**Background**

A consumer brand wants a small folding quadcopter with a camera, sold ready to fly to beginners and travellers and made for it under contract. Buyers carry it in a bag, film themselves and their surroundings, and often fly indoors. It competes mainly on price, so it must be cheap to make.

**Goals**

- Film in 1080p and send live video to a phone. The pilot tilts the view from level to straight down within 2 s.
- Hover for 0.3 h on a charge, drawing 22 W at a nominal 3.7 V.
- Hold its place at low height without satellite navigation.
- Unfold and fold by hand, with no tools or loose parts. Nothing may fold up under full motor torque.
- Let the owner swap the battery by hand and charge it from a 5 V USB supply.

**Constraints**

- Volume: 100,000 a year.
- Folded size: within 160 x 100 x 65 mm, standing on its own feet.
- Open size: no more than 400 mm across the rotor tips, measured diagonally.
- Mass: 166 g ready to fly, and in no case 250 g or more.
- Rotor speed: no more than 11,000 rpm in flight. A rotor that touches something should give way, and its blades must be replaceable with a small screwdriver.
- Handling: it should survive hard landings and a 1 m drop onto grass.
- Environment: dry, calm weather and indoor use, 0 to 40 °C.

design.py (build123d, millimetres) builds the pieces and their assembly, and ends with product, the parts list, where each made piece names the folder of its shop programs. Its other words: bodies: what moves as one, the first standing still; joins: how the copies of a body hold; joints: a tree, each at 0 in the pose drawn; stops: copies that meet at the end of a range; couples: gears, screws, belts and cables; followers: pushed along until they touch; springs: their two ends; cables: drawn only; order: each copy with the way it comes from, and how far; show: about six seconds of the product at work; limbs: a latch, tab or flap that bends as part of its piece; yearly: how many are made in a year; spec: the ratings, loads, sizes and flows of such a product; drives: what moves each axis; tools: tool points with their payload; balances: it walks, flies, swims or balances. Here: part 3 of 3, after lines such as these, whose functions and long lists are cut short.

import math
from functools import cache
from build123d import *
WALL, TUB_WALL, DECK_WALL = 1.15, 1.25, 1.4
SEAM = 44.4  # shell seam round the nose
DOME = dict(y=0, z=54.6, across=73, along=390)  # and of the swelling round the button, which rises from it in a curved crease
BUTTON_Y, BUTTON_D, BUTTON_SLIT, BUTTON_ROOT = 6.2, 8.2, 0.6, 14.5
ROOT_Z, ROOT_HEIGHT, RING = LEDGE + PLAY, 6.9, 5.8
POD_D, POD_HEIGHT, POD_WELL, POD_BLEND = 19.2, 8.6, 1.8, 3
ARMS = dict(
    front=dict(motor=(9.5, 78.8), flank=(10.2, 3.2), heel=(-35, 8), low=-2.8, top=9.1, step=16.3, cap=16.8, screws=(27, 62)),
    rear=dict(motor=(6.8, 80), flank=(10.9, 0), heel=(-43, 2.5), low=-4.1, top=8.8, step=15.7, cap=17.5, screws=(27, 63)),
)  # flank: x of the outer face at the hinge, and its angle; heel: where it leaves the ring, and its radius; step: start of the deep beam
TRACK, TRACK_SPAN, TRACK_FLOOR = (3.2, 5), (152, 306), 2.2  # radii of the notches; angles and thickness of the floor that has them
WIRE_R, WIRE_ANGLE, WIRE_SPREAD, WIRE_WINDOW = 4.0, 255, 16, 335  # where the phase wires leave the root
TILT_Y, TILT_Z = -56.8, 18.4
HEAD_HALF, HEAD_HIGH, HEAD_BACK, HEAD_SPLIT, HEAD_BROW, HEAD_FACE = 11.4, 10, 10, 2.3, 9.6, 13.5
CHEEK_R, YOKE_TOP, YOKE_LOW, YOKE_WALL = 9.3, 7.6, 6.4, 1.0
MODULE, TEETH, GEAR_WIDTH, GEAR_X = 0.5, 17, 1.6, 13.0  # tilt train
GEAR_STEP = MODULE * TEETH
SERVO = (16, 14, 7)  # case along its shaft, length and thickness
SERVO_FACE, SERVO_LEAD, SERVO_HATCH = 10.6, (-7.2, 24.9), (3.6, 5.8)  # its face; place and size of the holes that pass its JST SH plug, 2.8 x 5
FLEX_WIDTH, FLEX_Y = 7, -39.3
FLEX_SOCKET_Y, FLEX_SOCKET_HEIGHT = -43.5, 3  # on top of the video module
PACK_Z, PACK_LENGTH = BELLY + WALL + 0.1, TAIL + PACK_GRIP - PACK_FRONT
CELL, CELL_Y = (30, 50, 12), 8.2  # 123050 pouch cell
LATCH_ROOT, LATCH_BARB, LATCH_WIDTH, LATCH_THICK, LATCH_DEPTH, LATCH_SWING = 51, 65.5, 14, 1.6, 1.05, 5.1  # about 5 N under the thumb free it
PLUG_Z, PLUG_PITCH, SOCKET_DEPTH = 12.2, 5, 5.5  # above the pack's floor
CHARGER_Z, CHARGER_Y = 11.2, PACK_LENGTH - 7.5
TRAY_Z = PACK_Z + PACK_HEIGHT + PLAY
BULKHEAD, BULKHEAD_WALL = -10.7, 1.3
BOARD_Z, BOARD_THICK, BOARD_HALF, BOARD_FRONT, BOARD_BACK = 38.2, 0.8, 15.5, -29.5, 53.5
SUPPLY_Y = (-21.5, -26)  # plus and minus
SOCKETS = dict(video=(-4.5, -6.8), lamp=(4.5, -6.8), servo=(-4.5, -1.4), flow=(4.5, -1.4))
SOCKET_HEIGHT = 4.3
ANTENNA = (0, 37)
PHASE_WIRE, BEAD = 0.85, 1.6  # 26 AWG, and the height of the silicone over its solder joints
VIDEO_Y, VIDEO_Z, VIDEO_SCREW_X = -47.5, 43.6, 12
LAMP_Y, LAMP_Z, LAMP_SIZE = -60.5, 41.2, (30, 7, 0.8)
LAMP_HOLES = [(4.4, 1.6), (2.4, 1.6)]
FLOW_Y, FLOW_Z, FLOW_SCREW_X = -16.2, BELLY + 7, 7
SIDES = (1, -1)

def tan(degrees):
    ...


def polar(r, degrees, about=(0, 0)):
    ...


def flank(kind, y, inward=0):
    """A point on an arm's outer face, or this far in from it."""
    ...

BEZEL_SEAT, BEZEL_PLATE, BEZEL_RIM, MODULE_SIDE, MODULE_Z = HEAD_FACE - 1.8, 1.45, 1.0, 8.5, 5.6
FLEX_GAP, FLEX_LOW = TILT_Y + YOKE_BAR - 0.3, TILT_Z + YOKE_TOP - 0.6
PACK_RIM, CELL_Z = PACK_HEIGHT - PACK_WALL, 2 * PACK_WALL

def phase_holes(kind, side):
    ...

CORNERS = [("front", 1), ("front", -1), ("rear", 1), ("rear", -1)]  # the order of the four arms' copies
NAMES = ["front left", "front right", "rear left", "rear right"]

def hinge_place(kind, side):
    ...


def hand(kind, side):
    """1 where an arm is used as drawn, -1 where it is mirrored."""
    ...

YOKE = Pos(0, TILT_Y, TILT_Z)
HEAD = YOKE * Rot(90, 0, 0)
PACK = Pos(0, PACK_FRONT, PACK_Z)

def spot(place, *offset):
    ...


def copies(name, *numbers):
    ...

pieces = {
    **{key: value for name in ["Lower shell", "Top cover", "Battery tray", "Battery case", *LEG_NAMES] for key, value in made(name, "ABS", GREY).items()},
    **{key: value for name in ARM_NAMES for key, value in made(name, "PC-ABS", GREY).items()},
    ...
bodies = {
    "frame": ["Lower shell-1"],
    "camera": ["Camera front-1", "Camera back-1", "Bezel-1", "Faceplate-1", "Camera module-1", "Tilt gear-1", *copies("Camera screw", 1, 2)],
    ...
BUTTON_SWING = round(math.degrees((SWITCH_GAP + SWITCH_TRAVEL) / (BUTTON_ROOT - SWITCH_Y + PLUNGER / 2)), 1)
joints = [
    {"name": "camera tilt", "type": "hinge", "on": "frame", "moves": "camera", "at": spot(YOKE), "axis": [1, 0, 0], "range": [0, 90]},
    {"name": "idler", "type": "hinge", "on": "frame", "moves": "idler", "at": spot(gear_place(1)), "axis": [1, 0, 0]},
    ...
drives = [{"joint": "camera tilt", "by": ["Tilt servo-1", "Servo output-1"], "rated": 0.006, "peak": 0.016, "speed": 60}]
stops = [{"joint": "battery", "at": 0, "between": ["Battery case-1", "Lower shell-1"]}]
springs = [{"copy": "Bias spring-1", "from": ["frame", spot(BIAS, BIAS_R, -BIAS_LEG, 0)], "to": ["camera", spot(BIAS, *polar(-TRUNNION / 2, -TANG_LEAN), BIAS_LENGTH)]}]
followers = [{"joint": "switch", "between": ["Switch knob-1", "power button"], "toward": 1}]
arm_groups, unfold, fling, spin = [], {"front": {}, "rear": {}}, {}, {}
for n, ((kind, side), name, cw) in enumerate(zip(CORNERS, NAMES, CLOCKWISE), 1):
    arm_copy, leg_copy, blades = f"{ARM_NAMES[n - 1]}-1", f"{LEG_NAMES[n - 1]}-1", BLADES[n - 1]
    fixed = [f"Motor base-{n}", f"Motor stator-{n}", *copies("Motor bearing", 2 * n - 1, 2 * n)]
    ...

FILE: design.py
# Rail VBAT: the 3.7 V, 2,000 mAh cell, through its protection circuit, the blade plug and two 20 AWG leads; 6 A hovering, 13 A at full throttle.
#   It feeds the four three-phase bridges (Q11 to Q46 under U11 to U14, 4 A each); three 26 AWG wires run from each, through hinge and arm, to its motor.
#   As on such craft, these fourteen wires are soldered: all from above, with the board screwed down, and each with a loop of slack.
# Rail VAUX: VBAT behind the switch Q1, 0.6 A: video module (J2, 5 pins, with its UART and a second ground), nose lamp (J3, 2 pins) and tilt servo (J4, 3 pins, with its pulse line).
# Rail 3V3: regulator U2, 0.15 A: processor, inertial unit, barometer, receiver and flow sensor (J5, 4 pins, UART). The camera hangs on the video module's flex.
# No two sockets have the same number of pins, so each plug fits only its own. Pin 1 of each is ground.
# The button SW1 starts U2, and the processor then holds it on. A second press ends that: 3V3 and VAUX go dead and the bridges sleep, on about 10 uA in all.
# The transmitter's stop halts the bridges; pulling the pack cuts everything. In the pack, the cell's thermistor stops the charger under 0 and over 45 C.
UPWARD, DOWNWARD, FORWARD, REARWARD = [0, 0, 1], [0, 0, -1], [0, -1, 0], [0, 1, 0]
BOARD_TOP = BOARD_Z + BOARD_THICK
FLAT, PINS = (0.65, 0, 0), (1, 0, 0)  # from core to core in a ribbon, and in a JST SH plug


def phase_wire(kind, side, name, k):
    size, place, flip = ARMS[kind], hinge_place(kind, side), hand(kind, side)
    (mx, my), low, heel = size["motor"], size["low"], size["heel"][0]
    level, out, lane = TRACK_FLOOR + 0.6 + 0.9 * k, WIRE_ANGLE + WIRE_SPREAD * (k - 1), mx + 1.0 * (k - 1)
    along = lambda angle: (*polar(1, angle - 90), 0)
    beam = (-tan(size["flank"][1]), -1, 0)
    inside = [((lane, my - 5.9, low + POD_HEIGHT + 1.2), DOWNWARD), ((lane, my - 5.9, low + 6.2), DOWNWARD), ((lane, my - 8.6, low + 3.5), FORWARD),
              ((*flank(kind, size["screws"][1] + 1, 1.65), low + 3.2 + 0.9 * k), beam), ((*flank(kind, size["screws"][0] + 3, 1.65), level), beam),
              ((*flank(kind, 13, 1.9), level), beam), ((*polar(4.5, heel + 90, polar(WIRE_R, heel)), level), along(heel)), ((*polar(WIRE_R, heel), level), along(heel)),
              ((*polar(WIRE_R, out + 45), level), along(out + 45)), ((*polar(WIRE_R, out), ROOT_HEIGHT + 0.3), UPWARD)]
    through = []
    for (x, y, z), (u, v, w) in inside:
        at = spot(place, flip * x, y, z)
        through.append([f"{name} arm", at, [round(b - a, 3) for a, b in zip(at, spot(place, flip * (x + u), y + v, z + w))]])
    x, y = phase_holes(kind, side)[2 - k if kind == "front" else k]
    if kind == "front":
        through += [["frame", [x + side * 2.4, y - 0.6, SEAM + 3.4], [-side, 0, 0]], ["frame", [x, y, SEAM], DOWNWARD], ["frame", [x, y, BOARD_TOP], DOWNWARD]]
    else:
        through += [["frame", [x + side * 5.1, y, TRAY_Z + 0.4], [-side * 0.3, 0, 1]], ["frame", [x + side * 4.9, y, BOARD_TOP + BEAD], UPWARD],
                    ["frame", [x + side * 2.4, y, BOARD_TOP + BEAD + 2.4], [-side, 0, 0]], ["frame", [x, y, BOARD_TOP + BEAD], DOWNWARD], ["frame", [x, y, BOARD_TOP], DOWNWARD]]
    return {"d": PHASE_WIRE, "finish": ("black rubber", "white rubber", "red rubber")[k], "through": through}


def lead(d, colour, *through, body="frame"):
    return {"d": d, "finish": f"{colour} rubber", "through": [[body, list(at), way] for at, way in through]}


def ribbon(colours, *through):
    """Cores side by side: each point also has the step from one core to the next."""
    return [lead(0.6, colour, *(([round(a + (k - (len(colours) - 1) / 2) * b, 3) for a, b in zip(at, step)], way) for at, way, step in through))
            for k, colour in enumerate(colours)]


def into_socket(name):
    x, y = SOCKETS[name]
    return ((x, y - 4.5, BOARD_TOP + SOCKET_HEIGHT + 4.5), REARWARD, PINS), ((x, y, BOARD_TOP + SOCKET_HEIGHT), DOWNWARD, PINS)


cables = [phase_wire(*corner, name, k) for corner, name in zip(CORNERS, NAMES) for k in range(3)]

for side, colour, hole in zip(SIDES, ("red", "black"), SUPPLY_Y):
    x, z, rise = side * PLUG_PITCH / 2, PACK_Z + PLUG_Z, BOARD_FRONT - 4.5
    cables += [
        lead(1.5, colour, ((x, BULKHEAD - 2.4, z), FORWARD), ((x, BOARD_FRONT + 2, z + 5), [0, -1, 0.4]), ((x, rise, BOARD_TOP), UPWARD),
             ((x / 2, (rise + hole) / 2, BOARD_TOP + 2 + (hole - rise) / 2), REARWARD), ((0, hole, BOARD_TOP + 1.5), DOWNWARD), ((0, hole, BOARD_TOP), DOWNWARD)),
        lead(1.5, colour, (spot(PACK, x, CELL_Y, PLUG_Z), FORWARD), (spot(PACK, x, SOCKET_DEPTH, PLUG_Z), FORWARD), body="battery")]
for x, end, colour in ((13, CHARGER_Y, "red"), (-13, CHARGER_Y, "black"), (-13.9, CHARGER_Y + 2.5, "yellow")):  # from the cell and its thermistor to the charger
    cables.append(lead(0.7, colour, (spot(PACK, x, CELL_Y + 1, CELL_Z + CELL[2] + 0.35), REARWARD), (spot(PACK, x, CELL_Y + CELL[1] + 3, PACK_RIM - 0.7), REARWARD),
                       (spot(PACK, math.copysign(11.4, x), end, CHARGER_Z + 1.3), REARWARD), body="battery"))
cables += [
    {"d": 0.2, "finish": "#b8683c plastic", "through": [  # the flex runs on into the head, where its slack lies
        ["frame", [0, FLEX_GAP, FLEX_LOW], DOWNWARD], ["camera", [0, FLEX_GAP - 0.2, TILT_Z + 1.5], DOWNWARD], ["camera", [0, TILT_Y + HEAD_BACK - 0.2, TILT_Z], FORWARD],
        ["camera", [0, TILT_Y + 2, TILT_Z + 6], FORWARD], ["camera", [0, TILT_Y - MODULE_Z, TILT_Z], FORWARD]]},
    *ribbon(("black", "red", "white", "yellow", "black"), ((-8, FLEX_SOCKET_Y + 1, VIDEO_Z + 1.3), REARWARD, PINS), ((-5.5, -24, SEAM + 2.5), REARWARD, FLAT), *into_socket("video")),
    *ribbon(("black", "red"), ((LAMP_HOLES[0][0] - 1, LAMP_Y, LAMP_Z + LAMP_SIZE[1] / 2 + LAMP_HOLES[0][1]), REARWARD, (2, 0, 0)), ((5, VIDEO_Y - 4, VIDEO_Z + 4.6), REARWARD, FLAT),
            ((6, FLEX_Y, VIDEO_Z + 5), REARWARD, FLAT), *into_socket("lamp")),
    *ribbon(("brown", "red", "orange"), (spot(YOKE, SERVO_FACE - SERVO[0], SERVO_LEAD[1], -1), [-1, 0, 0], (0, 0.65, 0)), (spot(YOKE, *SERVO_LEAD, 2), UPWARD, (0, 0.65, 0)),
            (spot(YOKE, *SERVO_LEAD, YOKE_TOP + DECK_WALL), UPWARD, (0, 0.65, 0)),
            ((-9, BOARD_FRONT - 3, BOARD_TOP), UPWARD, FLAT), ((-9, BOARD_FRONT + 7, SEAM + 3), REARWARD, FLAT), ((-8, -13, SEAM + 5.5), REARWARD, FLAT), *into_socket("servo")),
    *ribbon(("black", "red", "white", "blue"), ((3, FLOW_Y - 2.8, FLOW_Z + 1), UPWARD, PINS), ((6, FLOW_Y - 8, TRAY_Z + 1), [0.2, -1, 0.7], FLAT), ((8, BOARD_FRONT - 3, BOARD_TOP), UPWARD, FLAT),
            ((9, BOARD_FRONT + 7, SEAM + 3), REARWARD, FLAT), ((8, -13, SEAM + 5.5), REARWARD, FLAT), *into_socket("flow")),
    lead(0.7, "grey", ((*ANTENNA, BOARD_TOP), UPWARD), ((3, ANTENNA[1] - 5, SEAM + 3), [0.5, -1, 0.3]), ((8, ANTENNA[1] - 24, SEAM + 6), FORWARD)),  # receiver's aerial, taped to the cover
    lead(0.7, "grey", ((-11.5, VIDEO_Y + 5, VIDEO_Z + 1), UPWARD), ((-15, VIDEO_Y + 5, SEAM + 3.6), [-1, 0, 0]), ((-18, VIDEO_Y, SEAM + 3.4), FORWARD),
         ((-15.5, VIDEO_Y - 12, SEAM + 3.4), FORWARD)),  # Wi-Fi aerial, taped likewise
]


def put(names, way, travel):
    return {"put": names, "from": way, "travel": travel}


def rolled_in(name, k, climb):
    """Gear k is meshed with the one behind it, so many degrees up its rim, and rolls down into its half bearings."""
    pitch_point = polar(GEAR_STEP / 2, 180 - climb / 2, ((k + 1) * GEAR_STEP, 0))
    return {"put": [name], "turn": {"at": spot(YOKE, GEAR_X, *pitch_point), "axis": [-1, 0, 0], "angle": 2 * climb},
            "path": [[0, *(round(v, 2) for v in polar(3 * MODULE, 180 - climb))], [0, 0, 30]]}


def swung_in(n):
    """A rear arm goes onto its post half opened. It rests on the plunger's nose."""
    kind, side = CORNERS[n]
    return {"put": [f"@{NAMES[n]} arm"], "path": [[0, 0, 3.5], [0, 0, 55]], "at": spot(hinge_place(kind, side)), "lead": -hand(kind, side) * 22}


def front_arms_aside():
    return {copy: [side * 40, 0, 0] for side, name in zip(SIDES, NAMES) for body, parts in bodies.items() if body.startswith(name) and "detent" not in body for copy in parts}


order = [
    *arm_groups,
    {"group": "head", "steps": [
        {"put": ["Bezel-1"]}, put(["Faceplate-1"], FORWARD, 8), put(["Camera module-1"], REARWARD, 10), put(["Camera front-1"], REARWARD, 15),
        put(["Camera back-1"], REARWARD, 15), put(copies("Camera screw", 1, 2), REARWARD, 18), put(["Tilt gear-1"], [1, 0, 0], 8), put(["Bias spring-1"], [-1, 0, 0], 6)]},
    {"group": "servo", "steps": [{"put": ["Tilt servo-1", "Servo output-1"]}, put(["Tilt gear-2"], [1, 0, 0], 8)]},
    {"group": "gimbal", "steps": [
        {"put": ["Yoke bottom-1"]}, put(["@servo"], UPWARD, 15), rolled_in("Idler gear-1", 1, 10), rolled_in("@head", 0, 15),
        put(["Yoke top-1"], UPWARD, 20), put(copies("Cheek screw", 1, 2), UPWARD, 14)]},
    {"group": "padded cell", "steps": [{"put": ["Battery cell-1"]}, put(["End pad-1"], REARWARD, 8), put(["End pad-2"], FORWARD, 8), put(["Cell pad-1"], UPWARD, 8)]},
    {"group": "pack", "steps": [
        {"put": ["Battery case-1"]}, put(["@padded cell"], UPWARD, 20), put(["Battery socket-1", "Charger module-1"], UPWARD, 20), put(["Battery lid-1"], UPWARD, 8)]},
    {"group": "board", "steps": [{"put": ["Main board-1"]}, put(["Power switch-1", "Switch knob-1"], UPWARD, 8)]},
    {"put": ["Lower shell-1"]},
    put(["Flow sensor-1", "Battery plug-1", "Video module-1", "Lamp board-1", "Nose strip-1"], UPWARD, 40),
    put(copies("Sensor screw", 1, 2) + copies("Video screw", 1, 2), UPWARD, 35),
    put(["@gimbal"], DOWNWARD, 25),
    put(copies("Yoke screw", 1, 2, 3), DOWNWARD, 22),
    {"put": ["Camera flex-1"], "in_place": "threaded"},  # the camera module's own tail: it has come up through the chin with the gimbal, and is now plugged in from above
    put(copies("Detent spring", 1, 2, 3, 4), UPWARD, 35),
    put(copies("Detent plunger", 1, 2, 3, 4), UPWARD, 35),
    swung_in(2), swung_in(3),
    put(["Battery tray-1"], UPWARD, 25),
    put(copies("Tray screw", 1, 2), UPWARD, 28),
    put(["@board"], UPWARD, 15),
    put(copies("Board screw", 1, 2, 3, 4), UPWARD, 15),
    put([f"@{NAMES[0]} arm"], UPWARD, 60), put([f"@{NAMES[1]} arm"], UPWARD, 60),
    {"put": copies("Wire bead", 1, 2, 3, 4), "in_place": "poured"},  # once all leads are soldered and plugged in
    put(["Barometer foam-1"], UPWARD, 15),
    {**put(["Top cover-1"], UPWARD, 60), "aside": front_arms_aside()},  # the arms stay on their posts and are swung open for this
    put(copies("Nose screw", 1, 2) + copies("Waist screw", 1, 2) + copies("Hinge screw", 1, 2), DOWNWARD, 50),
    put(["@pack"], REARWARD, PACK_LENGTH + 2),
]

product = {
    "name": "Folding camera quadcopter drone",
    "yearly": 100000,
    "pieces": pieces,
    "bodies": bodies,
    "joins": [
        ["Battery lid-1", "Battery case-1", "weld"],  # ultrasonic; it melts the lid's energy director
        *([pad, "Battery cell-1", "glue"] for pad in ("Cell pad-1", "End pad-1", "End pad-2")),
        ["Bezel-1", "Camera front-1", "glue"], ["Faceplate-1", "Bezel-1", "glue"], ["Camera module-1", "Bezel-1", "glue"],
        ["Tilt gear-1", "Camera back-1", "press"], ["Tilt gear-2", "Servo output-1", "press"],  # light: flats carry the torque, and the yoke's ribs keep the gears on
        ["Power switch-1", "Main board-1", "solder"], *([bead, "Main board-1", "glue"] for bead in copies("Wire bead", 1, 2, 3, 4)),
        ["Barometer foam-1", "Main board-1", "glue"],  # with neutral-cure silicone at its rim, clear of the sensor's port
        ["Camera flex-1", "Video module-1", "press"]],  # held by the flap of a ZIF socket
    "joints": joints,
    "stops": stops,
    "couples": [{"follows": "idler", "drive": "camera tilt", "ratio": -1, "between": ["Idler gear-1", "Tilt gear-1"]},
                {"follows": "servo output", "drive": "idler", "ratio": -1, "between": ["Tilt gear-2", "Idler gear-1"]}],
    "limbs": [{"name": "battery latch", "of": "Battery case-1", "box": [[-LATCH_WIDTH / 2 - 0.4, LATCH_ROOT, -5], [LATCH_WIDTH / 2 + 0.4, PACK_LENGTH - 1.8, CHARGER_Z - 1]],
               "at": spot(PACK, 0, LATCH_ROOT, LATCH_THICK / 2), "axis": [1, 0, 0], "range": [0, LATCH_SWING]},
              {"name": "power button", "of": "Top cover-1", "box": [[-BUTTON_D / 2 - 0.2, BUTTON_Y - BUTTON_D / 2 - 0.2, BOARD_TOP], [BUTTON_D / 2 + 0.2, BUTTON_ROOT, DOME["z"] + 1]],
               "at": [0, BUTTON_ROOT, DOME["z"] - WALL / 2], "axis": [1, 0, 0], "range": [0, BUTTON_SWING]}],  # only the round tongue in this box bends
    "followers": followers,
    "springs": springs,
    "drives": drives,
    "tools": [{"on": "Camera module-1", "at": spot(HEAD, 0, 0, BEZEL_SEAT + 0.6), "payload_kg": 0}],
    "balances": True,
    "cables": cables,
    "order": order,
    "show": [{"move": unfold["front"], "seconds": 1}, {"move": unfold["rear"], "seconds": 1}, {"move": {"power button": BUTTON_SWING}, "seconds": 0.2},
             {"light": True, "seconds": 0.1}, {"move": {"power button": 0}, "seconds": 0.1}, {"move": fling, "seconds": 0.5},
             {"move": {**spin, "camera tilt": 90}, "seconds": 2, "steady": True},
             {"move": {**{rotor: 2 * turn for rotor, turn in spin.items()}, "camera tilt": 0}, "seconds": 2, "steady": True}],
    "spec": {"grams": 166, "volts": 3.7, "watts": 22, "run_hours": 0.3, "rpm": 11000},  # under its blades a motor reaches 10,400 rpm and lifts 0.9 N on a full cell, for 8 mN m
}
